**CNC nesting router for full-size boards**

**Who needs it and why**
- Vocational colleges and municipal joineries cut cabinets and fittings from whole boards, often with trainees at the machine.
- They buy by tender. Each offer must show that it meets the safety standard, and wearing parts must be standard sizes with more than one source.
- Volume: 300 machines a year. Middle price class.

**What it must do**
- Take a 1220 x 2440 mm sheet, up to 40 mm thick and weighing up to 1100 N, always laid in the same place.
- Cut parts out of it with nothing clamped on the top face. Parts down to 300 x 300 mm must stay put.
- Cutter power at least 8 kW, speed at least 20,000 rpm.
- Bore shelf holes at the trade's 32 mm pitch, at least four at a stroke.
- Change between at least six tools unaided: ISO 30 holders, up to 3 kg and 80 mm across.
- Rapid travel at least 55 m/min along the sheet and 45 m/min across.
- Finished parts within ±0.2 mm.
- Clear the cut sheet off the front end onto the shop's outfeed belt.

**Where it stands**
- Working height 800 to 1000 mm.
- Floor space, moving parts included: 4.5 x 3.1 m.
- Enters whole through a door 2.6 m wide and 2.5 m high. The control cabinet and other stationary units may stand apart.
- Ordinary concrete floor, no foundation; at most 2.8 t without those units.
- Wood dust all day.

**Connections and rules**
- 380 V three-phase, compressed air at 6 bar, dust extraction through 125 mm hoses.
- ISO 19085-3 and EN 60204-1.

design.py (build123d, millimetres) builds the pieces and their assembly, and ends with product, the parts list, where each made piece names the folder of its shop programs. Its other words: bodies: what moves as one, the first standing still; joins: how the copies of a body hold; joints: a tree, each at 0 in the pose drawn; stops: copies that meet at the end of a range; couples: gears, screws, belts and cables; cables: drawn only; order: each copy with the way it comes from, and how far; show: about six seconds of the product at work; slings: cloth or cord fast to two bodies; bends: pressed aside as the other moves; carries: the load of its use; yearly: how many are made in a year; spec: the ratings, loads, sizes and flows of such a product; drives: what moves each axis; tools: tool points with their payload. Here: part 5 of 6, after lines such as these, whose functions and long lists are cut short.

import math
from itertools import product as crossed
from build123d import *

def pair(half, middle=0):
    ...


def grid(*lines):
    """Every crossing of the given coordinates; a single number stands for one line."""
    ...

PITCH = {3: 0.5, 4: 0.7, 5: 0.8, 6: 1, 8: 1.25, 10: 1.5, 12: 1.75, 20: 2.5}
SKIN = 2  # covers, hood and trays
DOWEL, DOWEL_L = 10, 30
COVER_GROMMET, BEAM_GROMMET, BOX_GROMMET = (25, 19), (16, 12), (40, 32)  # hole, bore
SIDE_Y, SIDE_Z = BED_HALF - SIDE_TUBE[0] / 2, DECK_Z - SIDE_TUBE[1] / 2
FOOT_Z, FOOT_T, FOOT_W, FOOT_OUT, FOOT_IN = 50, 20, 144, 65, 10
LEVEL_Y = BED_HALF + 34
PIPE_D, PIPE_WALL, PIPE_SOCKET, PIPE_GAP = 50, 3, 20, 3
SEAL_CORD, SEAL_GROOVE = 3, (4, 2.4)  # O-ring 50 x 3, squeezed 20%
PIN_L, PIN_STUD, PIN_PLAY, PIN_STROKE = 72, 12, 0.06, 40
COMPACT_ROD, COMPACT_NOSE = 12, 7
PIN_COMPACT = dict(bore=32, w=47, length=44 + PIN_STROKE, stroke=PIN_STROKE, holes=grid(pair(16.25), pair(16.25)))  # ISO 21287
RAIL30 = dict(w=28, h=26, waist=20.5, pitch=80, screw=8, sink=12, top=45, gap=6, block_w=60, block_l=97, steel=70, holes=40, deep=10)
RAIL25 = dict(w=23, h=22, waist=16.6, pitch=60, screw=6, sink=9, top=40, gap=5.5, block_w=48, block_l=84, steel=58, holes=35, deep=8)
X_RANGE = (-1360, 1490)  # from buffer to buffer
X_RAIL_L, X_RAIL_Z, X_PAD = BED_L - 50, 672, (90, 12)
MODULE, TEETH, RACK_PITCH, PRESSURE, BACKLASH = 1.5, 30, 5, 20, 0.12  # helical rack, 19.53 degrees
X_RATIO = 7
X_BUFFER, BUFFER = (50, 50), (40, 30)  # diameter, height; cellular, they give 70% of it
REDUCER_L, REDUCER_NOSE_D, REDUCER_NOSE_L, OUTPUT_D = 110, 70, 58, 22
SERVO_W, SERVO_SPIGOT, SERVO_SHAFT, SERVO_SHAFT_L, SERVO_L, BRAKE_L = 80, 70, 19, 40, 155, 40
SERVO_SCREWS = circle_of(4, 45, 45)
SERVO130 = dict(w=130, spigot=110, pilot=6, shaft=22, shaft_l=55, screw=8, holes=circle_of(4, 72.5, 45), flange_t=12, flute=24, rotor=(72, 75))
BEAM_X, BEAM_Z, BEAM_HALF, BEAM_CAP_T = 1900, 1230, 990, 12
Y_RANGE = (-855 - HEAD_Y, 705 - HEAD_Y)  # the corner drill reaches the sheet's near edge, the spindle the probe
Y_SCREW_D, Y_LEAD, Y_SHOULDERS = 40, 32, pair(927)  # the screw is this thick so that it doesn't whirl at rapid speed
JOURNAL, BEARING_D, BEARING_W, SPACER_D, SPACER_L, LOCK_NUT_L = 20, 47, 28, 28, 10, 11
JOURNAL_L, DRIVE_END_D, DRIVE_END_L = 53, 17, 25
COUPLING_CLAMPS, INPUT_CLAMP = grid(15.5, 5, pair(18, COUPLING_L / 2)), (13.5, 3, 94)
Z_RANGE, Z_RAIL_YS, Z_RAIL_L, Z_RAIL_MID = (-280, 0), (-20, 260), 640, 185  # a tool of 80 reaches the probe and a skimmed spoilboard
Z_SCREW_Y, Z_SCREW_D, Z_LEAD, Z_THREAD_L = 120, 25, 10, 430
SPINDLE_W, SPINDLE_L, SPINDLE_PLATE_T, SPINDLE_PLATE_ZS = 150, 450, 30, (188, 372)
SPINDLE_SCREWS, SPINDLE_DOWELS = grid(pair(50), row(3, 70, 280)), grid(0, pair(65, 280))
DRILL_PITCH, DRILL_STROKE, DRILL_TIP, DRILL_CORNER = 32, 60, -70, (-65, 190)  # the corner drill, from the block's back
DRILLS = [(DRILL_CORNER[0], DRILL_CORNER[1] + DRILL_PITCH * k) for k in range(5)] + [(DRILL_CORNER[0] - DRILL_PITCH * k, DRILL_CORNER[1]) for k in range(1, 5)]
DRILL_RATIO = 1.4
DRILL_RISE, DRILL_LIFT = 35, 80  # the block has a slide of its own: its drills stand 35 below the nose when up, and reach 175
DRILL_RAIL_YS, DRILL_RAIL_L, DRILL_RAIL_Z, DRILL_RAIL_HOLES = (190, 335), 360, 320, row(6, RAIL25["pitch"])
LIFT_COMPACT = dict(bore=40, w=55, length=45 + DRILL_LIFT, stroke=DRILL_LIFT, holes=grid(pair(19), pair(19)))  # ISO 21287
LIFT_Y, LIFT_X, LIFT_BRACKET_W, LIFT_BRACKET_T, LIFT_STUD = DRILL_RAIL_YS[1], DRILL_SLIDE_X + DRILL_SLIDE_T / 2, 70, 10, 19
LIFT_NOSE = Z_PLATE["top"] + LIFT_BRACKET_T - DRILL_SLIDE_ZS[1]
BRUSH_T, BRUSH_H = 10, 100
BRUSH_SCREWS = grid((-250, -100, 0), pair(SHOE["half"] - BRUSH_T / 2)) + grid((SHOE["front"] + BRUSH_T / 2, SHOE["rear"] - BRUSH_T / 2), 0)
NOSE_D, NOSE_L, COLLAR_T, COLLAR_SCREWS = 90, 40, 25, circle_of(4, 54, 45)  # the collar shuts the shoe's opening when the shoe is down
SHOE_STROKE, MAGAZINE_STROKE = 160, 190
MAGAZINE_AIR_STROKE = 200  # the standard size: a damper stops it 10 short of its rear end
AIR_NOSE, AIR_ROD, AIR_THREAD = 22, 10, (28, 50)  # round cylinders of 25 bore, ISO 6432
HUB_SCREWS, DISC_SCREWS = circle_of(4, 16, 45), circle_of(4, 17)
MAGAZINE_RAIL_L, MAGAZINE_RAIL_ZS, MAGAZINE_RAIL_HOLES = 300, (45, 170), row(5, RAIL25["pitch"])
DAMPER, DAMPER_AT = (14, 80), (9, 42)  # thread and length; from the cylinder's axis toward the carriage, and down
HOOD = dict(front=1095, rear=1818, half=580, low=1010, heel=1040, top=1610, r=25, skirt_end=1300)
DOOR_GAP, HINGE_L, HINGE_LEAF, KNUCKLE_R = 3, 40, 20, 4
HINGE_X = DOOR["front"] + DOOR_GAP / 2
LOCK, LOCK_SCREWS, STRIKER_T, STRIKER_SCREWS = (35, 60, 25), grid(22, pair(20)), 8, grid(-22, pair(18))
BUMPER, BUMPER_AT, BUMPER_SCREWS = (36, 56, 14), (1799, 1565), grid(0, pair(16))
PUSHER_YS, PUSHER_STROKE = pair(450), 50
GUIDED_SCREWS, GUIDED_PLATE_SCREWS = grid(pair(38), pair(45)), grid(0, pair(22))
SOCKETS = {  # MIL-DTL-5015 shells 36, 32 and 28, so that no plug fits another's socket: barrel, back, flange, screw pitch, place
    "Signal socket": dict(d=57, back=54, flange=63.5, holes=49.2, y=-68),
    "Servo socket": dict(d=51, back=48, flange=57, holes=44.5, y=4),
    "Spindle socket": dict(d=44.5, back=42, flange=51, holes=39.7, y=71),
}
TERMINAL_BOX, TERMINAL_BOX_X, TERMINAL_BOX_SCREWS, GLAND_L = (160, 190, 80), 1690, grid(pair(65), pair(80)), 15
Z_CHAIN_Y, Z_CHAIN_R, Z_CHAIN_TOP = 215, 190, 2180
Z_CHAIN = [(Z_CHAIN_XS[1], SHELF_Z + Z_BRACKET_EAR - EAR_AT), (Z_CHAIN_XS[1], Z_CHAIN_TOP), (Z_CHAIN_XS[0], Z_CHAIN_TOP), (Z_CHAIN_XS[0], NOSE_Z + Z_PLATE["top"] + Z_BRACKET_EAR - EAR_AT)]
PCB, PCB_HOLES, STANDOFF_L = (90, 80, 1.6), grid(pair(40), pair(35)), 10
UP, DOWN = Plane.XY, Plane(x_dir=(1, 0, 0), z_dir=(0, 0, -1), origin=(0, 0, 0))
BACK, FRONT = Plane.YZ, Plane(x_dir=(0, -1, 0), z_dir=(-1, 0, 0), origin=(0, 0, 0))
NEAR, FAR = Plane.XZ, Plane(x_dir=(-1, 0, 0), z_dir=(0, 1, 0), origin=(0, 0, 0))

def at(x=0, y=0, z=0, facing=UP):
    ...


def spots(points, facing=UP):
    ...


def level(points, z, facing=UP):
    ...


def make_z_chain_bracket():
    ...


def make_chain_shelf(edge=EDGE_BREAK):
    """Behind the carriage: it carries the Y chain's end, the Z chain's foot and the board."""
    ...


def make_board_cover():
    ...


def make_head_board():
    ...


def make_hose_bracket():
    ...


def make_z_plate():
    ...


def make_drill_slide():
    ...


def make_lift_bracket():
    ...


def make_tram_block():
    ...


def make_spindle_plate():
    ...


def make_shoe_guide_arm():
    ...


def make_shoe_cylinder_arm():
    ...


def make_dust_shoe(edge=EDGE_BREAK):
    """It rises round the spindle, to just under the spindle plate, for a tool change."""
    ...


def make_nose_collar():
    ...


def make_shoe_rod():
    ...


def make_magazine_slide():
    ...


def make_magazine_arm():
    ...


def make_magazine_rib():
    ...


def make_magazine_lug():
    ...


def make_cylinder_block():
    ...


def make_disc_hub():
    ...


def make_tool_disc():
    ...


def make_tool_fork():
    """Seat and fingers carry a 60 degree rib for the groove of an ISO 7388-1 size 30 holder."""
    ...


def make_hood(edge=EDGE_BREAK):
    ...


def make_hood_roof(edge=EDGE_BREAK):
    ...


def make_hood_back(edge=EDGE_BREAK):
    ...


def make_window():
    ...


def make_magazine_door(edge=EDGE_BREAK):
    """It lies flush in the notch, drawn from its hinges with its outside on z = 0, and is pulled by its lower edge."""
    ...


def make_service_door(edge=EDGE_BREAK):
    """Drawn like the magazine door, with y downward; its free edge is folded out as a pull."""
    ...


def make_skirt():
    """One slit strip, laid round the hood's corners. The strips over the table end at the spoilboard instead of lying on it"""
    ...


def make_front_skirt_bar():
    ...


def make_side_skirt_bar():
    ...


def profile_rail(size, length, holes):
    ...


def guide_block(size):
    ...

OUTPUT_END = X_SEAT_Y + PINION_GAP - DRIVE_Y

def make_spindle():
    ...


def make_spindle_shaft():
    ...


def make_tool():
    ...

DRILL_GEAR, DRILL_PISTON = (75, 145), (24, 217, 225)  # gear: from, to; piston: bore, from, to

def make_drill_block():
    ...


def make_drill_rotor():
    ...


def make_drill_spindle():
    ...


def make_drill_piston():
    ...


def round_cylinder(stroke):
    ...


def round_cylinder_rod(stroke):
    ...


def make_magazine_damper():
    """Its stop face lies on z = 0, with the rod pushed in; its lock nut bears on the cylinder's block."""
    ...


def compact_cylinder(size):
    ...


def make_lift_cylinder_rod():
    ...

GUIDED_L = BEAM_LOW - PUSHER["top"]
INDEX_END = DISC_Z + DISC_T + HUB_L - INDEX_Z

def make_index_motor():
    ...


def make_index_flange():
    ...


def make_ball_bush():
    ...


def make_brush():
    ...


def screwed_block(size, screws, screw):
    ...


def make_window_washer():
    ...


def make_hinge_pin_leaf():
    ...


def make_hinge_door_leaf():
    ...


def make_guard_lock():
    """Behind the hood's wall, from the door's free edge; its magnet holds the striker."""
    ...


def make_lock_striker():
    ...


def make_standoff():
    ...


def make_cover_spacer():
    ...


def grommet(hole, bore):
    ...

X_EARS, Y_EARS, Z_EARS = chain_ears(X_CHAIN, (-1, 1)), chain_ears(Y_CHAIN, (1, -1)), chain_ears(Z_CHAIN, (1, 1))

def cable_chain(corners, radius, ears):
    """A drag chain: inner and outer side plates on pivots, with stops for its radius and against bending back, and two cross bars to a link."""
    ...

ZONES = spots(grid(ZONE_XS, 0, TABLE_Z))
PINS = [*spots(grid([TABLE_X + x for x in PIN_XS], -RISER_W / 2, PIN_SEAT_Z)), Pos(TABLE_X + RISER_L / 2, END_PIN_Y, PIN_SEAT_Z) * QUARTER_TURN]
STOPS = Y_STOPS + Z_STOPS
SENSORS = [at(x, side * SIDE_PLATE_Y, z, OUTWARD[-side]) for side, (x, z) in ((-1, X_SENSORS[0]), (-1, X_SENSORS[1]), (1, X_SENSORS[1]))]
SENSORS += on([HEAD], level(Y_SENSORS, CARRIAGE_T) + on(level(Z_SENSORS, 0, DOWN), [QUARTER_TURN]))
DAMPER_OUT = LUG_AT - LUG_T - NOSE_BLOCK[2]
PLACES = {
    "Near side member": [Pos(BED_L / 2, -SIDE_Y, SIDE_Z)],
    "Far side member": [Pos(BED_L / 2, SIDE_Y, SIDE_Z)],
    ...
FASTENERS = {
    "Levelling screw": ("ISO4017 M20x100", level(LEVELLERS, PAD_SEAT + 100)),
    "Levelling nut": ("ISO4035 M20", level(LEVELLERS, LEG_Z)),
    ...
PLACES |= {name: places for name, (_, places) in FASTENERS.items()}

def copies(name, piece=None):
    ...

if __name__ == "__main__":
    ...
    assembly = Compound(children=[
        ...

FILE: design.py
        *copies("Z plate", make_z_plate()),  # Z plate
        *copies("Spindle plate", make_spindle_plate()),  # Spindle plate
        *copies("Spindle", make_spindle()),  # Spindle
        *copies("Spindle shaft", make_spindle_shaft()),  # Spindle shaft
        *copies("Nose collar", make_nose_collar()),  # Nose collar
        *copies("Tram block", make_tram_block()),  # Tram block
        *copies("Tool", make_tool()),  # Tool
        *copies("Drill rail", profile_rail(RAIL25, DRILL_RAIL_L, DRILL_RAIL_HOLES)),  # Drill rail
        *copies("Drill guide", guide_block(RAIL25)),  # Drill guide
        *copies("Drill slide", make_drill_slide()),  # Drill slide
        *copies("Lift bracket", make_lift_bracket()),  # Lift bracket
        *copies("Lift cylinder", compact_cylinder(LIFT_COMPACT)),  # Lift cylinder
        *copies("Lift cylinder rod", make_lift_cylinder_rod()),  # Lift cylinder rod
        *copies("Drill block", make_drill_block()),  # Drill block
        *copies("Drill rotor", make_drill_rotor()),  # Drill rotor
        *copies("Drill spindle", make_drill_spindle()),  # Drill spindle
        *copies("Drill piston", make_drill_piston()),  # Drill piston
        *copies("Shoe guide arm", make_shoe_guide_arm()),  # Shoe guide arm
        *copies("Shoe cylinder arm", make_shoe_cylinder_arm()),  # Shoe cylinder arm
        *copies("Ball bush", make_ball_bush()),  # Ball bush
        *copies("Shoe rod", make_shoe_rod()),  # Shoe rod
        *copies("Dust shoe", make_dust_shoe()),  # Dust shoe
        *copies("Brush", make_brush()),  # Brush
        *copies("Shoe cylinder", round_cylinder(SHOE_STROKE)),  # Shoe cylinder
        *copies("Shoe cylinder rod", round_cylinder_rod(SHOE_STROKE)),  # Shoe cylinder rod
        *copies("Round cylinder", round_cylinder(MAGAZINE_AIR_STROKE)),  # Round cylinder
        *copies("Round cylinder rod", round_cylinder_rod(MAGAZINE_AIR_STROKE)),  # Round cylinder rod
        *copies("Magazine damper", make_magazine_damper()),  # Magazine damper
        *copies("Cylinder block", make_cylinder_block()),  # Cylinder block
        *copies("Magazine rail", profile_rail(RAIL25, MAGAZINE_RAIL_L, MAGAZINE_RAIL_HOLES)),  # Magazine rail
        *copies("Magazine block", guide_block(RAIL25)),  # Magazine block
        *copies("Magazine slide", make_magazine_slide()),  # Magazine slide
        *copies("Magazine arm", make_magazine_arm()),  # Magazine arm
        *copies("Magazine rib", make_magazine_rib()),  # Magazine rib
        *copies("Magazine lug", make_magazine_lug()),  # Magazine lug
        *copies("Index motor", make_index_motor()),  # Index motor
        *copies("Index flange", make_index_flange()),  # Index flange
        *copies("Disc hub", make_disc_hub()),  # Disc hub
        *copies("Tool disc", make_tool_disc()),  # Tool disc

        *copies("Tool fork", make_tool_fork()),  # Tool fork
        *copies("Chain shelf", make_chain_shelf()),  # Chain shelf
        *copies("Z chain bracket", make_z_chain_bracket()),  # Z chain bracket
        *copies("Z chain", cable_chain(Z_CHAIN, Z_CHAIN_R, Z_EARS)),  # Z chain
        *copies("Hose bracket", make_hose_bracket()),  # Hose bracket
        *copies("Standoff", make_standoff()),  # Standoff
        *copies("Head board", make_head_board()),  # Head board
        *copies("Cover spacer", make_cover_spacer()),  # Cover spacer
        *copies("Board cover", make_board_cover()),  # Board cover
        *copies("Board grommet", grommet(*BOX_GROMMET)),  # Board grommet
        *copies("Hood", make_hood()),  # Hood
        *copies("Hood roof", make_hood_roof()),  # Hood roof
        *copies("Hood back", make_hood_back()),  # Hood back
        *copies("Window", make_window()),  # Window
        *copies("Window washer", make_window_washer()),  # Window washer
        *copies("Magazine door", make_magazine_door()),  # Magazine door
        *copies("Service door", make_service_door()),  # Service door
        *copies("Hinge pin leaf", make_hinge_pin_leaf()),  # Hinge pin leaf
        *copies("Hinge door leaf", make_hinge_door_leaf()),  # Hinge door leaf
        *copies("Guard lock", make_guard_lock()),  # Guard lock
        *copies("Lock striker", make_lock_striker()),  # Lock striker
        *copies("Hood bumper", screwed_block(BUMPER, BUMPER_SCREWS, 5)),  # Hood bumper
        *copies("Skirt", make_skirt()),  # Skirt
        *copies("Front skirt bar", make_front_skirt_bar()),  # Front skirt bar
        *copies("Side skirt bar", make_side_skirt_bar()),  # Side skirt bar
        *copies("Levelling screw"),  # Levelling screw
        *copies("Levelling nut"),  # Levelling nut
        *copies("End cover screw"),  # End cover screw
        *copies("Deck screw"),  # Deck screw
        *copies("X pad screw"),  # X pad screw
        *copies("X stop screw"),  # X stop screw
        *copies("Stop screw"),  # Stop screw
        *copies("Table washer"),  # Table washer
        *copies("Table screw"),  # Table screw
        *copies("Zone valve screw"),  # Zone valve screw
        *copies("Pin bracket screw"),  # Pin bracket screw
        *copies("Pin cylinder screw"),  # Pin cylinder screw
        *copies("Probe screw"),  # Probe screw
        *copies("Valve bank screw"),  # Valve bank screw
        *copies("Air unit screw"),  # Air unit screw
        *copies("Socket screw"),  # Socket screw
        *copies("Terminal box screw"),  # Terminal box screw
        *copies("X tray screw"),  # X tray screw
        *copies("Earth screw"),  # Earth screw
        *copies("Chain screw"),  # Chain screw
        *copies("X bracket screw"),  # X bracket screw
        *copies("X rail screw"),  # X rail screw
        *copies("Rack screw"),  # Rack screw
        *copies("X block washer"),  # X block washer
        *copies("X block screw"),  # X block screw
        *copies("Upright screw"),  # Upright screw
        *copies("Beam screw"),  # Beam screw
        *copies("Beam cover screw"),  # Beam cover screw
        *copies("Oiler screw"),  # Oiler screw
        *copies("Reducer plate washer"),  # Reducer plate washer
        *copies("Reducer plate screw"),  # Reducer plate screw
        *copies("Reducer screw"),  # Reducer screw
        *copies("Draw screw"),  # Draw screw
        *copies("Pinion screw"),  # Pinion screw
        *copies("Input clamp screw"),  # Input clamp screw
        *copies("Coupling screw"),  # Coupling screw
        *copies("Servo screw"),  # Servo screw
        *copies("Y servo screw"),  # Y servo screw
        *copies("Drive cover screw"),  # Drive cover screw
        *copies("Switch screw"),  # Switch screw
        *copies("Pusher cylinder screw"),  # Pusher cylinder screw
        *copies("Pusher screw"),  # Pusher screw
        *copies("Lip washer"),  # Lip washer
        *copies("Lip screw"),  # Lip screw
        *copies("Lip nut"),  # Lip nut
        *copies("Y bar screw"),  # Y bar screw
        *copies("Y rail screw"),  # Y rail screw
        *copies("Y tray screw"),  # Y tray screw
        *copies("Housing screw"),  # Housing screw
        *copies("Cap screw"),  # Cap screw
        *copies("Motor plate screw"),  # Motor plate screw
        *copies("Y nut screw"),  # Y nut screw
        *copies("Y block screw"),  # Y block screw
        *copies("Y housing screw"),  # Y housing screw
        *copies("Z rail screw"),  # Z rail screw
        *copies("Z nut screw"),  # Z nut screw
        *copies("Z block screw"),  # Z block screw
        *copies("Z housing screw"),  # Z housing screw
        *copies("Spindle screw"),  # Spindle screw
        *copies("Shoe arm screw"),  # Shoe arm screw
        *copies("Spindle plate screw"),  # Spindle plate screw
        *copies("Collar screw"),  # Collar screw
        *copies("Tram block screw"),  # Tram block screw
        *copies("Tram screw"),  # Tram screw
        *copies("Drill rail screw"),  # Drill rail screw
        *copies("Drill guide screw"),  # Drill guide screw
        *copies("Lift bracket screw"),  # Lift bracket screw
        *copies("Lift cylinder screw"),  # Lift cylinder screw
        *copies("Drill block screw"),  # Drill block screw
        *copies("Bush screw"),  # Bush screw
        *copies("Shoe rod screw"),  # Shoe rod screw
        *copies("Brush screw"),  # Brush screw
        *copies("Rod nut"),  # Rod nut
        *copies("Cylinder block screw"),  # Cylinder block screw
        *copies("Magazine rail screw"),  # Magazine rail screw
        *copies("Magazine block screw"),  # Magazine block screw
        *copies("Index motor screw"),  # Index motor screw
        *copies("Hub screw"),  # Hub screw
        *copies("Disc screw"),  # Disc screw
        *copies("Fork washer"),  # Fork washer
        *copies("Fork screw"),  # Fork screw
        *copies("Shelf screw"),  # Shelf screw
        *copies("Z bracket screw"),  # Z bracket screw
        *copies("Board screw"),  # Board screw
        *copies("Board cover screw"),  # Board cover screw
        *copies("Hood screw"),  # Hood screw
        *copies("Window screw"),  # Window screw
        *copies("Lock screw"),  # Lock screw
        *copies("Striker screw"),  # Striker screw
        *copies("Bumper screw"),  # Bumper screw
        *copies("Hood nut"),  # Hood nut
        *copies("Skirt screw"),  # Skirt screw
    ])


# ---------------------------------------------------------------- The product
def every(*names):
    return [f"{name}-{k + 1}" for name in names for k in range(len(PLACES[name]))]


def share(names, shares, *which):
    """The copies of each name fall into equal shares, one a side, axis or station: gives those asked for."""
    return [copy for name in names for k in which for copy in every(name)[(k - 1) * len(PLACES[name]) // shares:k * len(PLACES[name]) // shares]]


PLACE_OF = {copy: place for name, places in PLACES.items() for copy, place in zip(every(name), places)}


def triple(vector):
    return [round(v, 3) + 0 for v in vector]


def where(copy, *offset):
    return triple((PLACE_OF[copy] * Pos(*offset or (0, 0, 0))).position)


def pointing(copy, way=(0, 0, 1)):
    return triple(Vector(where(copy, *way)) - PLACE_OF[copy].position)


def joined(how, name, other, count=1):
    """Each copy of name to the nearest copies of other."""
    gap = lambda a, b: math.dist(where(a), where(b))
    return [[a, b, how] for a in every(name) for b in sorted(every(other), key=lambda b: gap(a, b))[:count]]


def threads(d, depth, places, pitch=None, male=False):
    return [{"male": male, "d": d, "pitch": pitch or PITCH[d], "from": triple(place.position), "to": triple((place * Pos(0, 0, -depth)).position)} for place in places]


def bought(name, material, finish, grams, *tapped):
    return {"bought": name, "material": material, "finish": finish, "grams": grams, **({"threads": sum(tapped, [])} if tapped else {})}


def block_threads(size):
    return threads(size["screw"], size["deep"], level(grid(pair(size["holes"] / 2), pair(size["holes"] / 2)), size["top"]))


def clamp_threads(screw, seats):
    return threads(screw, 12, spots([(x, -0.6, z) for x, _, z in seats], FAR))


STEEL, SHEET, ALLOY, HARD = "mild steel S235", "steel DC01", "aluminium 6061-T6", "bearing steel 100Cr6"
WHITE, BLUE, GREY, BLACK, DARK = "#e9ecef paint", "#1560b0 paint", "#8d939b paint", "#17181a paint", "#33363b paint"
MADE = {
    (STEEL, WHITE): ["Near side member", "Far side member", "Leg", "Foot plate", "Foot gusset", "Stretcher", "Sill", "Tie", "Cross member", "Table bearer", "Side riser", "End riser", "Side panel",
                     "X rail pad", "Y rail bar", "Tray arm", "Lead hanger", "Manifold", "Manifold cap", "Manifold outlet", "Vacuum spigot", "Pin bracket", "Side plate", "Saddle plate", "Draw block", "Pinion guard", "Upright foot", "Near column", "Far column",
                     "Upright rib", "Upright head", "Beam pad", "Beam", "Beam cap", "Chain shelf", "Hood back", "Magazine slide", "Magazine arm", "Magazine rib", "Magazine lug"],
    (SHEET, WHITE): ["End cover", "Deck", "Beam cover", "Near drive cover", "Far drive cover", "Cover floor", "Left cover end", "Right cover end", "Hood", "Hood roof", "Service door"],
    (SHEET, BLUE): ["Cable trough", "X chain tray"],
    (STEEL, BLUE): ["Socket plate", "X chain bracket"],
    (SHEET, GREY): ["Y chain tray", "Magazine door"],
    (SHEET, DARK): ["Dust hopper", "Hopper end", "Board cover"],
    (STEEL, BLACK): ["Duct spigot", "Pusher", "Hose bracket", "Dust shoe", "Z chain bracket"],
    (STEEL, "blackened steel"): ["X stop block", "Stop block", "Bearing housing", "Bearing cap", "Bearing spacer", "Reducer plate", "Lift bracket"],
    (STEEL, "zinc steel"): ["Levelling pad", "Front skirt bar", "Side skirt bar"],
    (ALLOY, "aluminium"): ["Carriage", "Z plate", "Z rail bar", "Spindle plate", "Shoe guide arm", "Shoe cylinder arm", "Y nut housing", "Z nut housing", "Tool disc", "Disc hub", "Cylinder block",
                           "Motor lantern", "Y motor plate", "Motor plate", "Drill slide", "Tram block"],
    ("steel C45", "chrome"): ["Stop pin"],
    ("cast iron", "blackened steel"): ["Pin guide"],
    ("hardened shaft steel", "steel"): ["Shoe rod"],
    ("phenolic laminate", "#1a3f86 plastic"): ["Table base", "Table top"],
    ("MDF", "MDF"): ["Spoilboard"],
    ("PVC", "grey plastic"): ["Vacuum pipe"],
    ("acetal (POM)", "black plastic"): ["Tool fork", "Pusher lip", "Nose collar"],
    ("PC", "#1c2470 plastic"): ["Window"],
    ("rubber", "#cfc8cf plastic"): ["Skirt"],
    ("FR4", "green plastic"): ["Head board"],
}
PIECES = {name: {"folder": name.lower().replace(" ", "_"), "material": material, "finish": finish} for (material, finish), names in MADE.items() for name in names}
PIECES["Vacuum spigot"]["folder"] = "duct_spigot"
PIECES["Foot plate"]["threads"] = threads(20, FOOT_T, [at(0, SIDE_Y - LEVEL_Y, FOOT_T)])
PIECES |= {name: {"bought": standard} for name, (standard, _) in FASTENERS.items()}

RACK_SET = "helical rack and pinion set, module 1.5, 30 teeth, hardened and ground"
REDUCER = "planetary reducer 7:1, size 80, 70 N m"
SERVO = "high-inertia AC servo motor 220 V 1 kW 3.2 N m 3000 rpm with multi-turn absolute encoder and thermal cut-out"
Y_SERVO_UNIT = "high-inertia AC servo motor 220 V 1.5 kW 7.2 N m 2000 rpm with multi-turn absolute encoder and thermal cut-out"
BRAKE_SERVO = SERVO + " and 24 V holding brake, 4 N m"
Y_SCREW, Z_SCREW = f"ball screw {Y_SCREW_D} x {Y_LEAD} with flanged nut, ends machined", "ball screw 25 x 10 with flanged nut, end machined"
BEARING = "sealed pair of angular-contact ball bearings 7204, 20 x 47 x 28"
SPINDLE = "air-cooled electrospindle motor 380 V 9 kW 24000 rpm, ISO 30, automatic tool change, with thermistor"
DRILL_UNIT = "drill head gearbox with motor 380 V 1.7 kW, 5 + 4 spindles at 32 with air pistons"
SHOE_AIR = f"air cylinder ISO 6432, 25 x {SHOE_STROKE}, with reed switches"
MAGAZINE_AIR = f"air cylinder ISO 6432, 25 x {MAGAZINE_AIR_STROKE}, with adjustable end cushioning and reed switches"
PIN_CYLINDER = f"compact air cylinder ISO 21287, {PIN_COMPACT['bore']} x {PIN_COMPACT['stroke']}, with reed switches"
LIFT_AIR = f"compact air cylinder ISO 21287, {LIFT_COMPACT['bore']} x {LIFT_COMPACT['stroke']}, with self-adjusting end cushioning and reed switches"
GUIDED_CYLINDER = "guided air cylinder 32 x 50, with reed switches"
INDEXER = "servo gearmotor 220 V 200 W with reducer 50:1, multi-turn absolute encoder and thermal cut-out"
HINGE = "weld-on butt hinge 40 x 40"
STOP_BUTTON = "emergency stop button 22 mm, two break contacts, 24 V"
CHAIN = "drag chain of hinged links, 46 x 78 inside, with end brackets"  # the cables are tied to both brackets; the ties are not drawn
JOURNAL_THREAD = lambda places: threads(JOURNAL, JOURNAL_L - BEARING_W - SPACER_L + 2, places, 1, True)
PIECES |= {
    "X rail": bought(f"profile rail HGR30 x {X_RAIL_L}", HARD, "steel", 15780),
    "Y rail": bought("profile rail HGR25 x 1956", HARD, "steel", 6280),
    "Z rail": bought(f"profile rail HGR25 x {Z_RAIL_L}", HARD, "steel", 2050),
    "Drill rail": bought(f"profile rail HGR25 x {DRILL_RAIL_L}", HARD, "steel", 1150),
    "Magazine rail": bought("profile rail HGR25 x 300", HARD, "steel", 960),
    "X block": bought("linear guide ball block HGH30CA", HARD, "steel", 880, block_threads(RAIL30)),
    **{name: bought("linear guide ball block HGH25CA", HARD, "steel", 510, block_threads(RAIL25)) for name in ("Y block", "Z block", "Drill guide", "Magazine block")},
    **{name: bought("steel-filled epoxy levelling compound, 3 mm layer", "resin", "grey plastic", grams) for name, grams in (("X pad bedding", 390), ("Y bar bedding", 200), ("Housing bedding", 28), ("Beam bedding", 180))},
    "Beam washer": bought("heavy washer DIN 7349, 13 x 30 x 6", STEEL, "zinc steel", 27),
    "Rack": bought(RACK_SET, "steel C45", "blackened steel", 7900),
    "Pinion": bought(RACK_SET, "case-hardening steel 16MnCr5", "steel", 230),
    "Pinion key": bought("parallel key DIN 6885 A 6 x 6 x 16", "steel C45", "steel", 4),
    "Pinion washer": bought("shaft end washer 8.4 x 28 x 3", STEEL, "blackened steel", 13),
    "Reducer": bought(REDUCER, ALLOY, "aluminium", 2300, threads(6, 14, level(SERVO_SCREWS, REDUCER_L))),
    "Reducer output": bought(REDUCER, "alloy steel 42CrMo4", "steel", 950, threads(8, 19, [at(z=OUTPUT_END + 0.5, facing=DOWN)])),
    "Reducer input": bought(REDUCER, "alloy steel 42CrMo4", "steel", 270, clamp_threads(4, [INPUT_CLAMP])),
    "Servo": bought(SERVO, ALLOY, BLACK, 2300),
    "Servo rotor": bought(SERVO, "steel C45", "steel", 1240),
    "Y servo": bought(Y_SERVO_UNIT, ALLOY, BLACK, 5000),
    "Y servo rotor": bought(Y_SERVO_UNIT, "steel C45", "steel", 2620),
    "Brake servo": bought(BRAKE_SERVO, ALLOY, BLACK, 3100),
    "Brake servo rotor": bought(BRAKE_SERVO, "steel C45", "steel", 1240),
    "Y ball screw": bought(Y_SCREW, "alloy steel 42CrMo4", "steel", 17000, JOURNAL_THREAD([at(z=JOURNAL_L), at(0, 0, Y_SHOULDERS[0] - Y_SHOULDERS[1] - JOURNAL_L, DOWN)])),
    "Y ball nut": bought(Y_SCREW, "case-hardening steel 16MnCr5", "steel", 1250),
    "Z ball screw": bought(Z_SCREW, "alloy steel 42CrMo4", "steel", 1600, JOURNAL_THREAD([at(z=JOURNAL_L)])),
    "Z ball nut": bought(Z_SCREW, "case-hardening steel 16MnCr5", "steel", 600),
    "Bearing outer ring": bought(BEARING, HARD, "steel", 120),
    "Bearing inner ring": bought(BEARING, HARD, "steel", 100),
    "Lock nut": bought("precision lock nut M20 x 1", "steel C45", "blackened steel", 38, threads(JOURNAL, LOCK_NUT_L, [at(z=LOCK_NUT_L)], 1)),
    "Y coupling": bought(f"backlash-free clamping jaw coupling 40 x 50, spider 64 Shore D, 26 N m, bores 17 and {SERVO130['shaft']}", ALLOY, "aluminium", 110, clamp_threads(5, COUPLING_CLAMPS)),
    "Coupling": bought(f"clamping double-disc coupling 44 x 58, 15 N m, bores 17 and {SERVO_SHAFT}", ALLOY, "aluminium", 170, clamp_threads(5, COUPLING_CLAMPS)),
    "Spindle": bought(SPINDLE, ALLOY, "aluminium", 21000, threads(8, 18, spots([(SPINDLE_W / 2, y, z) for y, z in SPINDLE_SCREWS], BACK)), threads(5, 14, level(COLLAR_SCREWS, NOSE_L, DOWN))),
    "Spindle shaft": bought(SPINDLE, "alloy steel 42CrMo4", "steel", 8000),
    "Tool": bought("tool holder ISO 30 ER32 with pull stud and 12 mm cutter", "case-hardening steel 16MnCr5", "steel", 850),
    "Drill block": bought(DRILL_UNIT, ALLOY, "aluminium", 19000),
    "Drill rotor": bought(DRILL_UNIT, "steel C45", "steel", 3000),
    "Drill spindle": bought(DRILL_UNIT, "case-hardening steel 16MnCr5", "steel", 620),
    "Drill piston": bought(DRILL_UNIT, "steel C45", "steel", 180),
    **{name: bought(unit, "stainless steel 304", "steel", grams, threads(AIR_NOSE, AIR_NOSE, [at(z=AIR_NOSE)], 1.5, True)) for name, unit, grams in (("Shoe cylinder", SHOE_AIR, 300), ("Round cylinder", MAGAZINE_AIR, 327))},
    **{name: bought(unit, "stainless steel 304", "steel", grams, threads(AIR_ROD, AIR_THREAD[1] - AIR_THREAD[0], [at(z=AIR_THREAD[1])], 1.25, True))
       for name, unit, grams in (("Shoe cylinder rod", SHOE_AIR, 185), ("Round cylinder rod", MAGAZINE_AIR, 211))},
    "Lift cylinder": bought(LIFT_AIR, ALLOY, "aluminium", 620, threads(6, 12, level(LIFT_COMPACT["holes"], 0))),
    "Lift cylinder rod": bought(LIFT_AIR, "stainless steel 304", "steel", 190, threads(10, LIFT_STUD, [at(z=LIFT_NOSE + LIFT_STUD)], 1.25, True)),
    "Pin cylinder": bought(PIN_CYLINDER, ALLOY, "aluminium", 310, threads(6, 12, level(PIN_COMPACT["holes"], 0))),
    "Pin cylinder rod": bought(PIN_CYLINDER, "stainless steel 304", "steel", 110, threads(8, 14, [at(z=COMPACT_NOSE)])),
    "Pusher cylinder": bought(GUIDED_CYLINDER, ALLOY, "aluminium", 1250),
    "Pusher cylinder rod": bought(GUIDED_CYLINDER, "steel C45", "steel", 950, threads(8, 13, level(GUIDED_PLATE_SCREWS, -GUIDED_L, DOWN))),
    "Magazine damper": bought("hydraulic shock absorber M14 x 1.5, stroke 12, 15 J, with end stop and lock nut", "steel C45", "blackened steel", 70, threads(DAMPER[0], DAMPER[1] - DAMPER_OUT, [at(z=-DAMPER_OUT)], 1.5, True)),
    "Index motor": bought(INDEXER, ALLOY, BLACK, 2300),
    "Index flange": bought(INDEXER, "steel C45", "steel", 550, threads(5, 14, level(HUB_SCREWS, INDEX_END, DOWN))),
    "Ball bush": bought("flanged linear ball bush LMK16LUU, 16 x 28 x 70", HARD, "steel", 175),
    "Dowel": {"bought": f"ISO2338 {DOWEL}x{DOWEL_L}"},
    "Cover spacer": bought("aluminium round spacer M5 x 90, plain, outside 10", ALLOY, "aluminium", 14),
    **{name: bought(f"rubber grommet for a {hole} mm hole, {hole} x {bore}, 2 mm panel", "rubber", "black rubber", grams) | {"flexible": True}
       for name, (hole, bore), grams in (("Cover grommet", COVER_GROMMET, 3), ("Beam grommet", BEAM_GROMMET, 1.6), ("Board grommet", BOX_GROMMET, 5.5))},
    "Brush": bought(f"ring of strip brush {BRUSH_H} high on a tapped plastic back", "PP", "black plastic", 620, threads(4, 12, level(BRUSH_SCREWS, 0))),
    **{name: bought(f"cellular polyurethane crane buffer {d} x {h} with M8 stud", "rubber", "black rubber", grams, threads(8, 18, [at()], male=True)) for name, (d, h), grams in (("X buffer", X_BUFFER, 85), ("Buffer", BUFFER, 45))},
    "Hood bumper": bought("rubber door bumper 36 x 56 x 14", "rubber", "black rubber", 30),
    "Hinge pin leaf": bought(HINGE, STEEL, "zinc steel", 21),
    "Hinge door leaf": bought(HINGE, STEEL, "zinc steel", 15),
    "Guard lock": bought("magnetic guard lock 24 V 6 W, 500 N, with coded safety sensor", ALLOY, "#d8b21a plastic", 330, threads(5, 10, level(LOCK_SCREWS, -SKIN))),
    "Lock striker": bought("coded striker plate for a guard lock", STEEL, "zinc steel", 90, threads(5, STRIKER_T, level(STRIKER_SCREWS, -SKIN))),
    "Home switch": bought("inductive proximity switch 24 V PNP, 12 mm on all metals", "PBT-GF30", "orange plastic", 45),
    "Zone valve": bought("vacuum solenoid valve DN40, 24 V 12 W, with flange and sealed push-fit socket 50", ALLOY, "aluminium", 1700),
    "Valve seal": {"bought": f"ORING {PIPE_D}x{SEAL_CORD}"},
    "Board peg": bought("fluted dowel 8 x 45", "beech", "beech", 2),
    "Earth lug": bought("ring terminal M6 for 10 mm2", "copper", "copper", 5),
    "Window washer": bought("large washer 5.3 x 15 x 1", STEEL, "zinc steel", 1.2),
    "Valve bank": bought("valve terminal with bus node, inputs and outputs, sixteen 5/2 solenoid valves 24 V 1 W, 6 bar", ALLOY, "aluminium", 1700),
    "Air unit": bought("air service unit G3/8: lockable inlet, filter, regulator, dump valve and pressure switch 24 V 3 W", ALLOY, "aluminium", 1600),
    "Tool probe": bought("tool length probe 24 V on its post", "stainless steel 304", "steel", 900),
    "Oiler": bought("central lubrication pump 24 V 20 W, 1 litre, three outlets", "PC", "grey plastic", 1600),
    "Stop button": bought(STOP_BUTTON, "PA6", "#c8161d plastic", 55, threads(22, 13, [at()], 1.5, True)),
    "Stop button nut": bought("ring nut M22 x 1.5", "PA6", "black plastic", 2, threads(22, 6, [at(z=6)], 1.5)),
    **{name: bought(f"keyed flange socket MIL-DTL-5015, shell {shell}, {rating}, with sealed backshell", ALLOY, "aluminium", grams)
       for name, shell, rating, grams in (("Signal socket", 36, "48 poles, 24 V 13 A", 260), ("Servo socket", 32, "23 poles, 250 V 23 A", 220), ("Spindle socket", 28, "9 poles, 500 V 46 A", 180))},
    "Terminal box": bought("terminal box IP65, 160 x 190 x 80, with parted terminal rails, earth bar, glands and cable entry frame", ALLOY, GREY, 2200, threads(5, 12, level(TERMINAL_BOX_SCREWS, 0, DOWN))),
    "Standoff": bought("hexagon standoff M3 x 10, male and female", "brass C360", "brass", 2, threads(3, 6, [at()], male=True), threads(3, 7, [at(z=STANDOFF_L)])),
    **{name: bought(CHAIN, "PA6", "black plastic", grams) for name, grams in (("X chain", 2400), ("Y chain", 1800), ("Z chain", 1300))},
}

# What moves as one
X_SIDE = ["X block", "X block washer", "X block screw", "Side plate", "Saddle plate", "Pinion guard", "Draw block", "Draw screw", "Upright foot", "Upright screw", "Upright rib", "Upright head", "Beam bedding", "Beam washer",
          "Beam screw", "Reducer plate", "Reducer plate washer", "Reducer plate screw", "Reducer", "Reducer screw", "Cover floor", "Left cover end", "Right cover end", "Drive cover screw", "Cover grommet", "Beam grommet"]
PINION_PARTS = ["Reducer output", "Pinion key", "Pinion", "Pinion washer", "Pinion screw"]
BEARING_FIXED, BEARING_TURNING = ["Bearing housing", "Housing screw", "Bearing outer ring", "Cap screw"], ["Bearing inner ring", "Bearing spacer", "Lock nut"]
MOTOR_MOUNT, STOP_PARTS, SWITCH_PARTS = ["Motor lantern", "Motor plate screw"], ["Stop block", "Stop screw", "Buffer"], ["Home switch", "Switch screw"]
EARTH_PARTS, DOOR_PARTS = ["Earth lug", "Earth screw"], ["Hinge door leaf", "Lock striker", "Striker screw"]
PIN_NUMBERS, DRILL_NUMBERS, DOOR_NAMES = range(1, len(PINS) + 1), range(1, len(DRILLS) + 1), ("Magazine door", "Service door")
STORED_TOOLS, FOOT_PINS, SPINDLE_PINS, TRAM_PIN = every("Tool")[1:], (every("Dowel")[:2], every("Dowel")[2:4]), every("Dowel")[4:6], every("Dowel")[6:]
BODIES = {
    "bed": ["Near side member-1"],
    "gantry": every(*X_SIDE, "Near column", "Far column", "Beam", "Beam pad", "Beam cap", "Beam cover", "Beam cover screw", "Stop button", "Stop button nut", "Oiler", "Oiler screw", "Servo", "Near drive cover",
                    "Far drive cover", "Pusher cylinder", "Pusher cylinder screw", "Y bar bedding", "Y rail bar", "Y bar screw", "Y rail", "Y rail screw", "Housing bedding", "Bearing cap", "Y motor plate", "Y servo",
                    "Y servo screw", "Y chain tray", "Y tray screw", "Y chain", "X chain", "X chain bracket", "X bracket screw")
    + share(BEARING_FIXED + ["Servo screw"], 3, 1, 2) + share(SWITCH_PARTS, len(SENSORS), 1, 2, 3) + share(MOTOR_MOUNT + STOP_PARTS, 2, 1) + share(["Chain screw"], 6, 2, 3)
    + FOOT_PINS[0] + FOOT_PINS[1] + share(EARTH_PARTS, 3, 2),
    "near pinion": share(PINION_PARTS, 2, 1),
    "far pinion": share(PINION_PARTS, 2, 2),
    "near rotor": ["Servo rotor-1", "Reducer input-1", "Input clamp screw-1"],
    "far rotor": ["Servo rotor-2", "Reducer input-2", "Input clamp screw-2"],
    "y screw": every("Y ball screw", "Y servo rotor", "Y coupling") + share(["Coupling screw"], 2, 1) + share(BEARING_TURNING, 3, 1, 2),
    "pusher": every("Pusher", "Pusher cylinder rod", "Pusher screw", "Pusher lip", "Lip washer", "Lip screw", "Lip nut") + ["Duct spigot-2"],
    "carriage": every("Carriage", "Y block", "Y block screw", "Y ball nut", "Y nut housing", "Y nut screw", "Y housing screw", "Z rail bar", "Z rail", "Z rail screw", "Motor plate", "Brake servo", "Round cylinder",
                      "Cylinder block", "Cylinder block screw", "Magazine damper", "Magazine rail", "Magazine rail screw", "Chain shelf", "Shelf screw", "Hose bracket", "Z chain", "Standoff", "Head board", "Board screw", "Board cover",
                      "Cover spacer", "Board grommet", "Board cover screw", "Hood", "Hood roof", "Hood back", "Hood screw", "Window", "Window washer", "Window screw", "Hinge pin leaf", "Guard lock", "Lock screw",
                      "Hood bumper", "Bumper screw", "Hood nut", "Skirt", "Front skirt bar", "Side skirt bar", "Skirt screw")
    + share(BEARING_FIXED + EARTH_PARTS + ["Servo screw"], 3, 3) + share(SWITCH_PARTS, len(SENSORS), 4, 5, 6, 7) + share(MOTOR_MOUNT + STOP_PARTS + ["Valve bank", "Valve bank screw"], 2, 2)
    + share(["Chain screw"], 6, 4, 5) + share(["Z chain bracket", "Z bracket screw"], 2, 1) + ["Duct spigot-3", "Duct spigot-5"],
    **{name.lower(): every(name) + share(DOOR_PARTS, 2, k) for k, name in enumerate(DOOR_NAMES, 1)},
    "z screw": every("Z ball screw", "Brake servo rotor", "Coupling") + share(["Coupling screw"], 2, 2) + share(BEARING_TURNING, 3, 3),
    "slide": every("Z plate", "Z block", "Z block screw", "Z ball nut", "Z nut housing", "Z nut screw", "Z housing screw", "Spindle plate", "Spindle plate screw", "Spindle", "Spindle screw", "Nose collar", "Collar screw",
                   "Tram block", "Tram block screw", "Tram screw", "Drill rail", "Drill rail screw", "Lift bracket", "Lift bracket screw", "Lift cylinder", "Lift cylinder screw", "Shoe guide arm", "Shoe cylinder arm",
                   "Shoe arm screw", "Ball bush", "Bush screw", "Shoe cylinder")
    + share(["Chain screw"], 6, 6) + share(["Z chain bracket", "Z bracket screw"], 2, 2) + SPINDLE_PINS + TRAM_PIN,
    "spindle": ["Spindle shaft-1", "Tool-1"],
    "drill slide": every("Drill slide", "Drill guide", "Drill guide screw", "Lift cylinder rod", "Drill block", "Drill block screw"),
    "drill rotor": ["Drill rotor-1"],
    **{f"piston {k}": [f"Drill piston-{k}"] for k in DRILL_NUMBERS},
    **{f"drill {k}": [f"Drill spindle-{k}"] for k in DRILL_NUMBERS},
    "shoe": every("Dust shoe", "Shoe rod", "Shoe rod screw", "Brush", "Brush screw", "Shoe cylinder rod") + share(["Rod nut"], 2, 1) + ["Duct spigot-4"],
    "magazine": every("Magazine block", "Magazine block screw", "Magazine slide", "Magazine arm", "Magazine rib", "Magazine lug", "Index motor", "Index motor screw", "Round cylinder rod") + share(["Rod nut"], 2, 2),
    "disc": every("Index flange", "Disc hub", "Tool disc", "Hub screw", "Disc screw", "Tool fork", "Fork washer", "Fork screw") + STORED_TOOLS,
    **{f"pin {k}": [f"Pin cylinder rod-{k}", f"Stop pin-{k}"] for k in PIN_NUMBERS},
}

WELDS = [("Leg", "Foot plate", 1), ("Foot gusset", "Leg", 1), ("Foot gusset", "Foot plate", 1), ("Stretcher", "Leg", 2), ("Sill", "Leg", 2), ("Tie", "Stretcher", 2), ("Cross member", "Near side member", 1),
         ("Cross member", "Far side member", 1), ("Near side member", "Side riser", 1), ("Far side member", "Side riser", 1),
         ("End riser", "Side riser", 2), ("Table bearer", "Side riser", 2), ("Side panel", "Stretcher", 1), ("Near side member", "Side panel", 1), ("Far side member", "Side panel", 1), ("Tray arm", "Stretcher", 1),
         ("Lead hanger", "Cross member", 1),
         ("Manifold", "Cross member", 3), ("Manifold cap", "Manifold", 1), ("Manifold outlet", "Manifold", 1), ("Vacuum spigot", "Manifold outlet", 1), ("Dust hopper", "Deck", 1), ("Hopper end", "Dust hopper", 1),
         ("Hopper end", "Deck", 1), ("Socket plate", "Cable trough", 1), ("Saddle plate", "Side plate", 1), ("Draw block", "Side plate", 1), ("Pinion guard", "Side plate", 1), ("Upright rib", "Upright foot", 1),
         *[(column, other, 1) for column in ("Near column", "Far column") for other in ("Upright foot", "Upright rib", "Upright head")],
         *[(cover, end, 1) for cover in ("Near drive cover", "Far drive cover") for end in ("Left cover end", "Right cover end", "Cover floor")],
         ("Beam cap", "Beam", 1), ("Beam pad", "Beam", 1), ("Hood roof", "Hood", 1), ("Hood back", "Hood", 1), ("Hood back", "Hood roof", 1), ("Hinge pin leaf", "Hood", 1), *[(name, "Hinge door leaf", 2) for name in DOOR_NAMES],
         ("Magazine arm", "Magazine slide", 1), ("Magazine rib", "Magazine slide", 1), ("Magazine rib", "Magazine arm", 1), ("Magazine lug", "Magazine slide", 1),
         *[(name, "Duct spigot", 1) for name in ("Dust hopper", "Pusher", "Dust shoe")], ("Hose bracket", "Duct spigot", 2)]
JOINS = [join for weld in WELDS for join in joined("weld", *weld)]
JOINS += [[leg, f"{side} side member-1", "weld"] for k, side in ((1, "Near"), (2, "Far")) for leg in share(["Leg"], 2, k)]
JOINS += joined("glue", "Table top", "Table base") + joined("glue", "Vacuum pipe", "Table base") + joined("glue", "Board peg", "Table top") + joined("rests", "Spoilboard", "Table top", len(ZONES))
JOINS += [[layer, f"{side} side member-1", "glue"] for k, side in ((1, "Near"), (2, "Far")) for layer in share(["X pad bedding"], 2, k)]
JOINS += joined("glue", "Y bar bedding", "Beam") + joined("glue", "Housing bedding", "Beam") + joined("glue", "Beam bedding", "Upright head")
JOINS += [[dowel, piece, "press"] for dowels, piece in zip((*FOOT_PINS, SPINDLE_PINS, TRAM_PIN), every("Saddle plate", "Spindle", "Z plate")) for dowel in dowels] + joined("clamp", "Reducer input", "Servo rotor")
JOINS += [[f"{name}-1", f"{shaft}-1", "clamp"] for name, shafts in (("Y coupling", ("Y ball screw", "Y servo rotor")), ("Coupling", ("Z ball screw", "Brake servo rotor"))) for shaft in shafts]
JOINS += [[tool, holder, "snap"] for tool, holder in zip(every("Tool"), ["Spindle shaft-1", *every("Tool fork")[1:]])]


def joint(name, kind, base, body, copy, axis, travel=None):
    return {"name": name, "type": kind, "on": base, "moves": body, "at": where(copy), "axis": list(axis), **({"range": travel} if travel else {})}


PLUS_X, MINUS_X, PLUS_Y, MINUS_Y, ABOVE, BELOW = (1, 0, 0), (-1, 0, 0), (0, 1, 0), (0, -1, 0), (0, 0, 1), (0, 0, -1)
DOOR_RUN, DOOR_OFF = HINGE_X - HOOD["front"] - HOOD["r"], HOOD["r"] + KNUCKLE_R  # from the hinge to the middle of the hood's round corner, which an open door lies on
DOOR_SWING = round(180 + math.degrees(math.atan2(DOOR_OFF, DOOR_RUN) - math.asin((HOOD["r"] - KNUCKLE_R) / math.hypot(DOOR_RUN, DOOR_OFF))), 1)
JOINTS = [
    joint("x", "slide", "bed", "gantry", "X block-1", PLUS_X, list(X_RANGE)),
    joint("y", "slide", "gantry", "carriage", "Y block-1", PLUS_Y, list(Y_RANGE)),
    joint("z", "slide", "carriage", "slide", "Z block-1", ABOVE, list(Z_RANGE)),
    joint("spindle", "hinge", "slide", "spindle", "Spindle-1", BELOW),
    *[joint(f"{side} {wheel}", "hinge", "gantry", f"{side} {wheel}", f"{name}-{k}", MINUS_Y) for k, side in ((1, "near"), (2, "far")) for wheel, name in (("pinion", "Pinion"), ("rotor", "Servo rotor"))],
    joint("y screw", "hinge", "gantry", "y screw", "Y ball screw-1", PLUS_Y),
    joint("z screw", "hinge", "carriage", "z screw", "Z ball screw-1", ABOVE),
    joint("drill lift", "slide", "slide", "drill slide", "Drill guide-1", BELOW, [0, DRILL_LIFT]),
    joint("drill motor", "hinge", "drill slide", "drill rotor", "Drill rotor-1", BELOW),
    *[joint(f"drill feed {k}", "slide", "drill slide", f"piston {k}", f"Drill piston-{k}", BELOW, [0, DRILL_STROKE]) for k in DRILL_NUMBERS],
    *[joint(f"drill {k}", "hinge", f"piston {k}", f"drill {k}", f"Drill spindle-{k}", BELOW) for k in DRILL_NUMBERS],
    joint("shoe", "slide", "slide", "shoe", "Shoe rod-1", BELOW, [0, SHOE_STROKE]),
    joint("magazine", "slide", "carriage", "magazine", "Magazine block-1", PLUS_Y, [0, MAGAZINE_STROKE]),
    joint("disc", "hinge", "magazine", "disc", "Index flange-1", ABOVE),
    joint("pusher", "slide", "gantry", "pusher", "Pusher cylinder-1", BELOW, [0, PUSHER_STROKE]),
    *[joint(f"pin {k}", "slide", "bed", f"pin {k}", f"Stop pin-{k}", ABOVE, [0, PIN_STROKE]) for k in PIN_NUMBERS],
    *[joint(name.lower(), "hinge", "carriage", name.lower(), f"{name}-1", axis, [0, DOOR_SWING]) | {"at": where(f"{name}-1", 0, 0, KNUCKLE_R)} for name, axis in zip(DOOR_NAMES, (BELOW, ABOVE))],
]
STROKES = [("shoe", "Shoe cylinder", "Shoe cylinder rod", 1, SHOE_STROKE), ("drill lift", "Lift cylinder", "Lift cylinder rod", 1, DRILL_LIFT),
           ("pusher", "Pusher cylinder", "Pusher cylinder rod", 1, PUSHER_STROKE), *[(f"pin {k}", "Pin cylinder", "Pin cylinder rod", k, PIN_STROKE) for k in PIN_NUMBERS]]
END_STOPS = [
    {"joint": "x", "at": X_RANGE[0], "between": ["Side plate-1", "X buffer-1"]}, {"joint": "x", "at": X_RANGE[1], "between": ["Side plate-1", "X buffer-2"]},
    {"joint": "y", "at": Y_RANGE[0], "between": ["Y nut housing-1", "Buffer-1"]}, {"joint": "y", "at": Y_RANGE[1], "between": ["Y nut housing-1", "Buffer-2"]},
    {"joint": "z", "at": Z_RANGE[0], "between": ["Z nut housing-1", "Buffer-3"]}, {"joint": "z", "at": Z_RANGE[1], "between": ["Z nut housing-1", "Buffer-4"]},
    {"joint": "magazine", "at": 0, "between": ["Magazine lug-1", "Magazine damper-1"]}, {"joint": "magazine", "at": MAGAZINE_STROKE, "between": ["Round cylinder rod-1", "Round cylinder-1"]},
    *[{"joint": name.lower(), "at": 0, "between": [f"Lock striker-{k}", f"Guard lock-{k}"]} for k, name in enumerate(DOOR_NAMES, 1)],
    *[{"joint": name.lower(), "at": DOOR_SWING, "between": [f"{name}-1", "Hood-1"]} for name in DOOR_NAMES],
    *[{"joint": name, "at": end, "between": [f"{rod}-{k}", f"{body}-{k}"]} for name, body, rod, k, stroke in STROKES for end in (0, stroke)],
    *[{"joint": f"drill feed {k}", "at": end, "between": [f"Drill piston-{k}", "Drill block-1"]} for k in DRILL_NUMBERS for end in (0, DRILL_STROKE)],
]
DRILL_TRAIN = {2: 3, 4: 3, 1: 2, 5: 4, 6: 1, 7: 6, 8: 7, 9: 8}  # each drill and the neighbour that turns it
COUPLES = [
    *[{"follows": f"{side} pinion", "drive": "x", "ratio": 360 / (TEETH * RACK_PITCH), "between": [f"Pinion-{k}", f"Rack-{k}"]} for k, side in ((1, "near"), (2, "far"))],
    *[{"follows": f"{side} rotor", "drive": f"{side} pinion", "ratio": X_RATIO, "between": [f"Reducer input-{k}", f"Reducer output-{k}"], "unit": True} for k, side in ((1, "near"), (2, "far"))],
    {"follows": "y screw", "drive": "y", "ratio": -360 / Y_LEAD, "between": ["Y ball screw-1", "Y ball nut-1"], "unit": True},
    {"follows": "z screw", "drive": "z", "ratio": -360 / Z_LEAD, "between": ["Z ball screw-1", "Z ball nut-1"], "unit": True},
    {"follows": "drill 3", "drive": "drill motor", "ratio": -DRILL_RATIO, "between": ["Drill spindle-3", "Drill rotor-1"], "unit": True},
    *[{"follows": f"drill {k}", "drive": f"drill {j}", "ratio": -1, "between": [f"Drill spindle-{k}", f"Drill spindle-{j}"], "unit": True} for k, j in DRILL_TRAIN.items()],
]

# Servos: N mm, three times that at peak, and rpm. Air: 6 bar.
SERVO80_RATING, SERVO130_RATING, EFFICIENCY, AIR_PRESSURE = (3200, 3000), (7200, 2000), 0.9, 0.6


def servo_drive(name, by, rating, lead, motors=1, limit=1100, **more):
    torque, rpm = rating
    force = round(motors * torque * 2 * math.pi / lead * EFFICIENCY, -1)
    return {"joint": name, "by": by, "rated": force, "peak": 3 * force, "speed": min(round(rpm / 60 * lead, -1), limit), **more}


def air_drive(name, by, bore, rod, speed, count=1):
    force = round(count * AIR_PRESSURE * math.pi * (bore ** 2 - rod ** 2) / 4, -1)
    return {"joint": name, "by": by, "rated": force, "peak": force, "speed": speed}

DRIVES = [
    servo_drive("x", ["Servo-1", "Servo rotor-1"], SERVO80_RATING, TEETH * RACK_PITCH / X_RATIO, motors=2),  # both sides' servos drive it in step, and one is named
    servo_drive("y", ["Y servo-1", "Y servo rotor-1"], SERVO130_RATING, Y_LEAD, limit=830),
    servo_drive("z", ["Brake servo-1", "Brake servo rotor-1"], SERVO80_RATING, Z_LEAD, limit=330, brake=True),
    {"joint": "spindle", "by": ["Spindle-1", "Spindle shaft-1"], "rated": 7.2, "peak": 8.6, "speed": 24000 * 6},
    {"joint": "drill motor", "by": ["Drill block-1", "Drill rotor-1"], "rated": 5.7, "peak": 12, "speed": 2850 * 6},
    {"joint": "disc", "by": ["Index motor-1", "Index flange-1"], "rated": 25, "peak": 50, "speed": 180},  # held to 30 rpm: a 3 kg tool then pulls on its fork with 5 N
    *[air_drive(f"drill feed {k}", ["Drill block-1", f"Drill piston-{k}"], DRILL_PISTON[0], 0, 300) for k in DRILL_NUMBERS],
    air_drive("drill lift", ["Lift cylinder-1", "Lift cylinder rod-1"], LIFT_COMPACT["bore"], COMPACT_ROD, 200),
    air_drive("shoe", ["Shoe cylinder-1", "Shoe cylinder rod-1"], 25, AIR_ROD, 300),
    air_drive("magazine", ["Round cylinder-1", "Round cylinder rod-1"], 25, AIR_ROD, 300),
    air_drive("pusher", ["Pusher cylinder-1", "Pusher cylinder rod-1"], 32, 16, 200, count=2),  # two cylinders on one valve, and one is named
    *[air_drive(f"pin {k}", [f"Pin cylinder-{k}", f"Pin cylinder rod-{k}"], PIN_COMPACT["bore"], COMPACT_ROD, 200) for k in PIN_NUMBERS],
]


# Order of assembly
def put(copies, way=ABOVE, travel=150):
    return [{"put": list(copies), "from": list(way), "travel": travel}]


def fit(copies, travel=60, way=(0, 0, 1)):
    """Each copy comes along its own axis: one step for each direction."""
    ways = {tuple(pointing(copy, way)): 0 for copy in copies}
    return [step for each in ways for step in put([copy for copy in copies if tuple(pointing(copy, way)) == each], each, travel)]


def screw(copies, room=25):
    length = FASTENERS[copies[0].rsplit("-", 1)[0]][0].partition("x")[2]
    return fit(copies, room + float(length))


def group(name, steps, way=ABOVE, travel=300, **path):
    return [{"group": name, "steps": steps}, {"put": ["@" + name], **(path or {"from": list(way), "travel": travel})}]


def bed_steps():
    steps = put(every("Near side member")) + put(every("Cross member"), PLUS_Y) + put(every("Far side member"), PLUS_Y) + put(every("Manifold"), BELOW)
    steps += fit(every("Manifold cap", "Manifold outlet")) + fit(every("Vacuum spigot")) + put(every("Leg"), BELOW) + put(every("Stretcher"), BELOW, 300) + put(every("Tie"), BELOW, 300) + put(every("Sill"), BELOW)
    steps += put(every("Foot gusset"), BELOW) + put(every("Foot plate"), BELOW) + put(every("Side riser")) + put(every("End riser")) + put(every("Table bearer")) + put(every("Tray arm"), MINUS_Y)
    steps += put(every("Lead hanger"), BELOW, 80)
    steps += put(["Side panel-1"], MINUS_Y) + put(["Side panel-2"], PLUS_Y)
    steps += put(every("Levelling nut"), travel=30) + screw(every("Levelling screw")) + put(every("Levelling pad"), BELOW, 30)
    steps += fit(every("X pad bedding")) + fit(every("X rail pad")) + screw(every("X pad screw"))
    steps += fit(every("X rail", "Rack")) + screw(every("X rail screw")) + screw(every("Rack screw")) + put(every("X block"), PLUS_X, X_RAIL_L * 0.65)
    steps += fit(every("Air unit")) + screw(every("Air unit screw"))
    steps += fit(["Valve bank-1"]) + screw(share(["Valve bank screw"], 2, 1)) + put(every("Valve seal"), travel=300) + put(every("Zone valve"), travel=300) + screw(every("Zone valve screw"))
    for k in PIN_NUMBERS:
        unit = put([f"Pin bracket-{k}"]) + put(share(["Pin cylinder", "Pin cylinder rod"], 3, k), BELOW) + put([f"Stop pin-{k}"]) + put([f"Pin guide-{k}"]) + screw(share(["Pin cylinder screw"], 3, k))
        steps += group(f"pin {k}", unit, pointing(f"Pin bracket-{k}", MINUS_Y), 200)
    steps += screw(every("Pin bracket screw")) + put(every("Tool probe")) + screw(every("Probe screw"))
    steps += group("deck", put(every("Deck")) + put(every("Dust hopper"), BELOW) + put(every("Hopper end"), BELOW) + put(["Duct spigot-1"], BELOW), travel=400) + screw(every("Deck screw"))
    for k in range(1, len(ZONES) + 1):
        steps += group(f"zone {k}", put([f"Table base-{k}"]) + put([f"Table top-{k}"]) + put([f"Vacuum pipe-{k}"], BELOW) + put(share(["Board peg"], len(ZONES), k), travel=60), travel=400)
    steps += put(every("Table washer"), travel=30) + screw(every("Table screw")) + put(every("Spoilboard"))
    steps += fit(every("End cover"), way=MINUS_X) + screw(every("End cover screw"))
    trough = put(every("Cable trough")) + fit(every("Socket plate")) + fit(every(*SOCKETS)) + screw(every("Socket screw")) + put(every("Terminal box")) + screw(every("Terminal box screw"))
    steps += group("trough", trough) + put(every("X chain tray")) + screw(every("X tray screw"))
    return steps


def stop_steps(*which):
    return fit(share(["Stop block"], len(STOPS), *which)) + screw(share(["Stop screw"], len(STOPS), *which)) + fit(share(["Buffer"], len(STOPS), *which), 30)


def switch_steps(*which):
    return fit(share(["Home switch"], len(SENSORS), *which)) + screw(share(["Switch screw"], len(SENSORS), *which))


def gantry_side_steps(k, side):
    out, one = pointing(f"Reducer-{k}"), lambda *names: share(names, 2, k)
    plate = put(one("Side plate")) + put(one("Saddle plate")) + put(one("Draw block"), out) + fit(one("Pinion guard"), way=BELOW) + put(FOOT_PINS[k - 1], travel=40) + switch_steps(*((1, 2), (3,))[k - 1])
    drive = put(one("Reducer plate")) + put(one("Reducer", "Reducer output", "Reducer input"), out) + screw(one("Reducer screw")) + put(one("Pinion key"), travel=20)
    drive += fit(one("Pinion"), way=BELOW) + fit(one("Pinion washer")) + screw(one("Pinion screw"))
    upright = put(one("Upright foot")) + put([f"{side} column-1"]) + put(one("Upright rib"), MINUS_X) + put(one("Upright head"))
    steps = group(f"{side} side plate", plate, out) + fit(one("X block washer")) + screw(one("X block screw"))
    steps += group(f"{side} drive", drive, path=[[0, 0, -3.5], triple(Vector(out) * 200)]) + fit(one("Reducer plate washer")) + screw(one("Reducer plate screw")) + screw(one("Draw screw"))
    steps += fit(one("Servo", "Servo rotor"), 80) + screw(share(["Servo screw"], 3, k)) + screw(one("Input clamp screw"), 60)
    return steps + group(f"{side} upright", upright) + screw(one("Upright screw"), 300)


def bearing_steps(k):
    """The first is the Y screw's floating end; the others carry a lantern."""
    one = lambda *names: share(names, 3, k)
    caps = one("Cap screw")
    past_screw = [{"put": two, "path": [[0, 75, 0], [0, 0, up]]} for two, up in ((caps[:2], 100), (caps[2:], -100))]  # two come from above the ball screw, two from below
    shut = fit(every("Bearing cap")) + past_screw if k == 1 else fit([f"Motor lantern-{k - 1}"]) + screw(caps)
    unit, locked = put(one("Bearing housing")) + fit(one("Bearing outer ring", "Bearing inner ring")), fit(one("Bearing spacer"), 120) + fit(one("Lock nut"), 120)
    way = pointing(f"Bearing housing-{k}")
    return group(f"bearing {k}", unit, way) + locked + shut if k == 1 else group(f"bearing {k}", unit + shut, way) + locked


def motor_steps(k, coupling, plate, motor, screws):
    steps = fit(every(coupling), 100) + fit(every(plate)) + screw(share(["Motor plate screw"], 2, k))
    return steps + fit(every(motor, f"{motor} rotor"), 80) + screw(screws) + screw(share(["Coupling screw"], 2, k), 60)


def beam_steps():
    weldment = put(every("Beam")) + put(["Beam cap-1"], MINUS_Y) + put(["Beam cap-2"], PLUS_Y) + put(every("Beam pad"), BELOW)
    pusher = group("pusher pan", put(every("Pusher")) + put(["Duct spigot-2"]) + fit(every("Pusher lip")) + fit(every("Lip washer")) + screw(every("Lip screw")) + fit(every("Lip nut"), 20), BELOW)
    weldment += put(every("Pusher cylinder", "Pusher cylinder rod"), BELOW) + screw(every("Pusher cylinder screw")) + pusher + screw(every("Pusher screw"))
    ball_screw = put(every("Y ball screw", "Y ball nut")) + put(every("Y nut housing"), MINUS_Y, BEAM_HALF) + screw(every("Y nut screw")) + bearing_steps(1) + bearing_steps(2)
    steps = put(every("Beam bedding")) + group("beam", weldment, travel=500) + fit(every("Beam washer"), 30) + screw(every("Beam screw"))
    steps += fit(every("Y bar bedding")) + fit(every("Y rail bar")) + screw(every("Y bar screw")) + fit(every("Y rail")) + screw(every("Y rail screw")) + put(every("Y block"), MINUS_Y, 1200)
    steps += stop_steps(1, 2) + fit(every("Housing bedding")) + group("y screw", ball_screw, MINUS_X) + screw(share(["Housing screw"], 3, 1, 2))
    for k in (1, 2):
        cover = put([f"Beam cover-{k}"]) + fit([f"Beam grommet-{k}"], 20) + fit([f"Stop button-{k}"], 80) + fit([f"Stop button nut-{k}"])
        steps += group(f"beam cover {k}", cover, pointing(f"Stop button-{k}"))
    steps += screw(every("Beam cover screw")) + motor_steps(1, "Y coupling", "Y motor plate", "Y servo", every("Y servo screw"))
    return steps + fit(every("Oiler")) + screw(every("Oiler screw"))
